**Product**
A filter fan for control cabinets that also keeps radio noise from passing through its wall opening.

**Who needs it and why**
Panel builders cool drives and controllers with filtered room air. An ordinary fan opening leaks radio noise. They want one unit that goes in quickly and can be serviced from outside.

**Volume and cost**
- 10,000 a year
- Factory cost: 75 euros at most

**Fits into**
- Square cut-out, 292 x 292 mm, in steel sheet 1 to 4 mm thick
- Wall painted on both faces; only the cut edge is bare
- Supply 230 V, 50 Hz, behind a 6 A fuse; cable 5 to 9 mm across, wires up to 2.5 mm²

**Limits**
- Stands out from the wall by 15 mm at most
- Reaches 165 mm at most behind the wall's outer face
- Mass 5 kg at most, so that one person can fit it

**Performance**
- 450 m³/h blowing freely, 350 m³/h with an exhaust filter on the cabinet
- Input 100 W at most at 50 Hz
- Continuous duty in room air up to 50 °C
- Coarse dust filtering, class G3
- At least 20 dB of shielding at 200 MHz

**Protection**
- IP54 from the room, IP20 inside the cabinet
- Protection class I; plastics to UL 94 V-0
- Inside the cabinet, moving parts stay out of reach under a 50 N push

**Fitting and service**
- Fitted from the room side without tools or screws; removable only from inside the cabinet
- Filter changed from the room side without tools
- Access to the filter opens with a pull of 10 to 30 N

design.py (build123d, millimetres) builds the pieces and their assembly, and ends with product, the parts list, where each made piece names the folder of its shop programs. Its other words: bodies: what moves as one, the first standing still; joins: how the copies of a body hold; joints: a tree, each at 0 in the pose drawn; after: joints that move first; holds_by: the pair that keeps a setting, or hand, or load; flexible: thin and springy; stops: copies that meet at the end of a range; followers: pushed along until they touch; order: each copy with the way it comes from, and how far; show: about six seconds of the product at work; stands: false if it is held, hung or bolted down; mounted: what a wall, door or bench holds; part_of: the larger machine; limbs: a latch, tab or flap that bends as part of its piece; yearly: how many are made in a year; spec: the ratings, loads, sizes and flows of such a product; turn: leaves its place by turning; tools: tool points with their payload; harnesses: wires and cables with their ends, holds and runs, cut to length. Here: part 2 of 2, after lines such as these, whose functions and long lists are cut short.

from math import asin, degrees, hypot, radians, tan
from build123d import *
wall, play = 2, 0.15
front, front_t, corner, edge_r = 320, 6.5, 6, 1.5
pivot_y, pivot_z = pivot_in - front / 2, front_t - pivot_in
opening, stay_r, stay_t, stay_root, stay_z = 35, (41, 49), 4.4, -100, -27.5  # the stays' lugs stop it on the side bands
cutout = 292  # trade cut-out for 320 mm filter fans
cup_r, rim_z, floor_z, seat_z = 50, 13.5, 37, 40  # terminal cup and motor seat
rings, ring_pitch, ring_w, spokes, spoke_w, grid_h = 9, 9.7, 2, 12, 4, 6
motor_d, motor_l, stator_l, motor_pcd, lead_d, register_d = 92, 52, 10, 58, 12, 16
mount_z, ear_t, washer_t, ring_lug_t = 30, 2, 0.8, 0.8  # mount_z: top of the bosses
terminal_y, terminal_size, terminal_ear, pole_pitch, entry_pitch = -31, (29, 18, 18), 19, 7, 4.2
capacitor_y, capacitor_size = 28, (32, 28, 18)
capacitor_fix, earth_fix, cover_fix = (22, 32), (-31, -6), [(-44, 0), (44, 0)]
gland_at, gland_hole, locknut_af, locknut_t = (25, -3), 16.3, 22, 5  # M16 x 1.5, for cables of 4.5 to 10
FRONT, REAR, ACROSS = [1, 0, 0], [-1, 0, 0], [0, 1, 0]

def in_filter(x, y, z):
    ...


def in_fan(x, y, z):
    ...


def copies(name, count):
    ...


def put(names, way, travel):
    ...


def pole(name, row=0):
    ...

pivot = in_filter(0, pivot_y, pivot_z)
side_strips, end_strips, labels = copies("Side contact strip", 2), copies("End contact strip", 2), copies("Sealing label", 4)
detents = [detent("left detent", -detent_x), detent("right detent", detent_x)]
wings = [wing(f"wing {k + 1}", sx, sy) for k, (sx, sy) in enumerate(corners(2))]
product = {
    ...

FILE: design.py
    "joins": [["Gasket-1", "Base-1", "glue"], ["Front frame-1", "Base-1", "snap"], *[[name, "Base-1", "glue"] for name in labels],
              *[[name, "Screen-1", "weld"] for name in side_strips + end_strips], *[[a, b, "weld"] for a in side_strips for b in end_strips]],  # spot welds
    "joints": [
        {"name": "grille", "type": "hinge", "on": "housing", "moves": "grille", "at": pivot, "axis": ACROSS, "range": [0, opening], "holds_by": "hand"},  # the detents hold it shut
        {"name": "fan", "type": "hinge", "on": "housing", "moves": "rotor", "at": in_fan(0, 0, seat_z + motor_l / 2), "axis": FRONT},
    ],
    "limbs": detents + wings,  # the four tongues of a wing bend one by one
    "followers": [{"joint": limb["name"], "between": [limb["name"], "Front frame-1"], "toward": -1} for limb in detents],
    "stops": [{"joint": "grille", "at": 0, "between": ["Grille-1", "Base-1"]}, {"joint": "grille", "at": opening, "between": ["Grille-1", "Front frame-1"]}],
    "order": [
        {"group": "cover", "steps": [{"put": ["Terminal cover-1"]}, put(["Cable gland-1"], REAR, 15), put(["Locknut-1"], FRONT, 15)]},
        {"group": "shield", "steps": [{"put": ["Screen-1"]}, put(side_strips, FRONT, 10), put(end_strips, FRONT, 35)]},
        {"group": "tray", "steps": [{"put": ["Base-1"]}, put(["Gasket-1"], REAR, 40), put(labels, REAR, 5), put(["@shield"], REAR, 35), put(copies("Screen screw", 4), REAR, 15)]},
        {"group": "front", "steps": [{"put": ["Front frame-1"]},  # tipped, the grille slides in from below, and its lugs drop behind the bands where the opening is wide
                                     {"put": ["Grille-1"], "turn": {"at": in_filter(0, pivot_y + 19, pivot_z), "axis": ACROSS, "angle": 52}, "path": [[0, 0, 7.8], [9.6, 0, 0], [0, 0, -80]]}]},
        {"put": ["Fan housing-1"]},
        put(["Motor stator-1", "Motor rotor-1"], FRONT, 80),
        put(copies("Motor lock washer", 4), REAR, 50),
        put(copies("Motor screw", 4), REAR, 50),
        put(["Impeller-1"], FRONT, 60),
        put(copies("Impeller washer", 4), FRONT, 25),
        put(copies("Impeller screw", 4), FRONT, 25),
        put(["Capacitor-1", "Terminal block-1"], REAR, 50),
        put(copies("Mounting screw", 3), REAR, 50),
        put(["Earth lock washer-1"], REAR, 40),
        put(["Earth screw-1"], REAR, 50),
        put(["@cover"], REAR, 30),
        put(copies("Cover screw", 2), REAR, 30),
        put(["Finger guard-1"], REAR, 30),
        put(copies("Guard screw", 4), REAR, 20),
        put(["@tray"], FRONT, 40),
        put(copies("Limiter", 4), FRONT, 45),
        put(copies("Fan washer", 4), FRONT, 45),
        put(copies("Fan screw", 4), FRONT, 45),
        put(["Filter mat-1"], FRONT, 40),
        put(["@front"], FRONT, 40),
    ],
    "harnesses": [  # the installer brings the supply through the gland, from a 6 A fuse in the cabinet
        {"name": "Motor leads", "after": "Earth screw-1",
         "ends": {"motor": {"on": "Motor stator-1", "by": "lead", "at": in_fan(0, 0, floor_z - 1), "out": REAR, "row": ACROSS, "pitch": 2.2},
                  "L": pole("L"), "N": pole("N"), "Z": pole("Z")},
         "runs": [["motor", 50, "L"], ["motor", 50, "N"], ["motor", 50, "Z"]],
         "wires": [["L", "motor.3", "L.1", "0.5 mm2 black", 0.45], ["N", "motor.1", "N.1", "0.5 mm2 blue", 0.3], ["Z", "motor.2", "Z.1", "0.5 mm2 brown", 0.25]]},
        {"name": "Capacitor leads", "after": "Earth screw-1",
         "ends": {"capacitor": {"on": "Capacitor-1", "by": "lead", "at": in_fan(-8, capacitor_y - capacitor_size[1] / 2, mount_z - entry_pitch), "out": [0, 0, -1], "row": ACROSS, "pitch": 4},
                  "N": pole("N", 1), "Z": pole("Z", 1)},
         "runs": [["capacitor", 43, "N"], ["capacitor", 45, "Z"]],
         "wires": [["N", "capacitor.1", "N.1", "0.5 mm2 black", 0.25], ["Z", "capacitor.2", "Z.1", "0.5 mm2 black", 0.25]]},
        {"name": "Earth wire", "after": "Earth screw-1",
         "ends": {"PE": pole("PE"), "lug": {"on": "Earth screw-1", "by": "ring M4", "at": in_fan(*earth_fix, mount_z), "out": [0, 0.7, 0.7], "row": REAR}},
         "runs": [["PE", 45, "lug"]], "wires": [["PE", "PE.1", "lug.1", "0.75 mm2 green-yellow"]]},
    ],
    "show": [{"move": {"grille": opening}, "seconds": 1.2}, {"move": {"grille": 0}, "seconds": 1.2}, {"move": {"fan": 2160}, "seconds": 3.6, "steady": True}],
    "stands": False,
    "mounted": ["Base-1"],
    "part_of": "control cabinet",
    "spec": {"size": [155, front, front], "grams": 3850, "volts": 230, "amps": 0.35, "hz": 50, "watts": 80, "ka": 1.5, "watts_lost": 52, "cooling": "AF",
             "ip": 54,  # from the room, once mounted; IP20 inside the cabinet
             "mates": [["Base-1", f"cutout {cutout}"], ["Terminal cover-1", "gland hole M16", in_fan(*gland_at, rim_z - wall), REAR]],
             "swap": {"pull": [1, 0, 1], "grip": "Filter mat-1", "release": "grille", "live": False, "tools": False},
             "loads": [{"on": "Finger guard-1", "newtons": 50, "way": FRONT, "at": in_fan(90, 0, -grid_h)}],
             "flows": [{"of": "air", "bar": 0.001, "in": in_filter(20, 10, 3), "out": in_fan(30, 80, 3)}]},
}
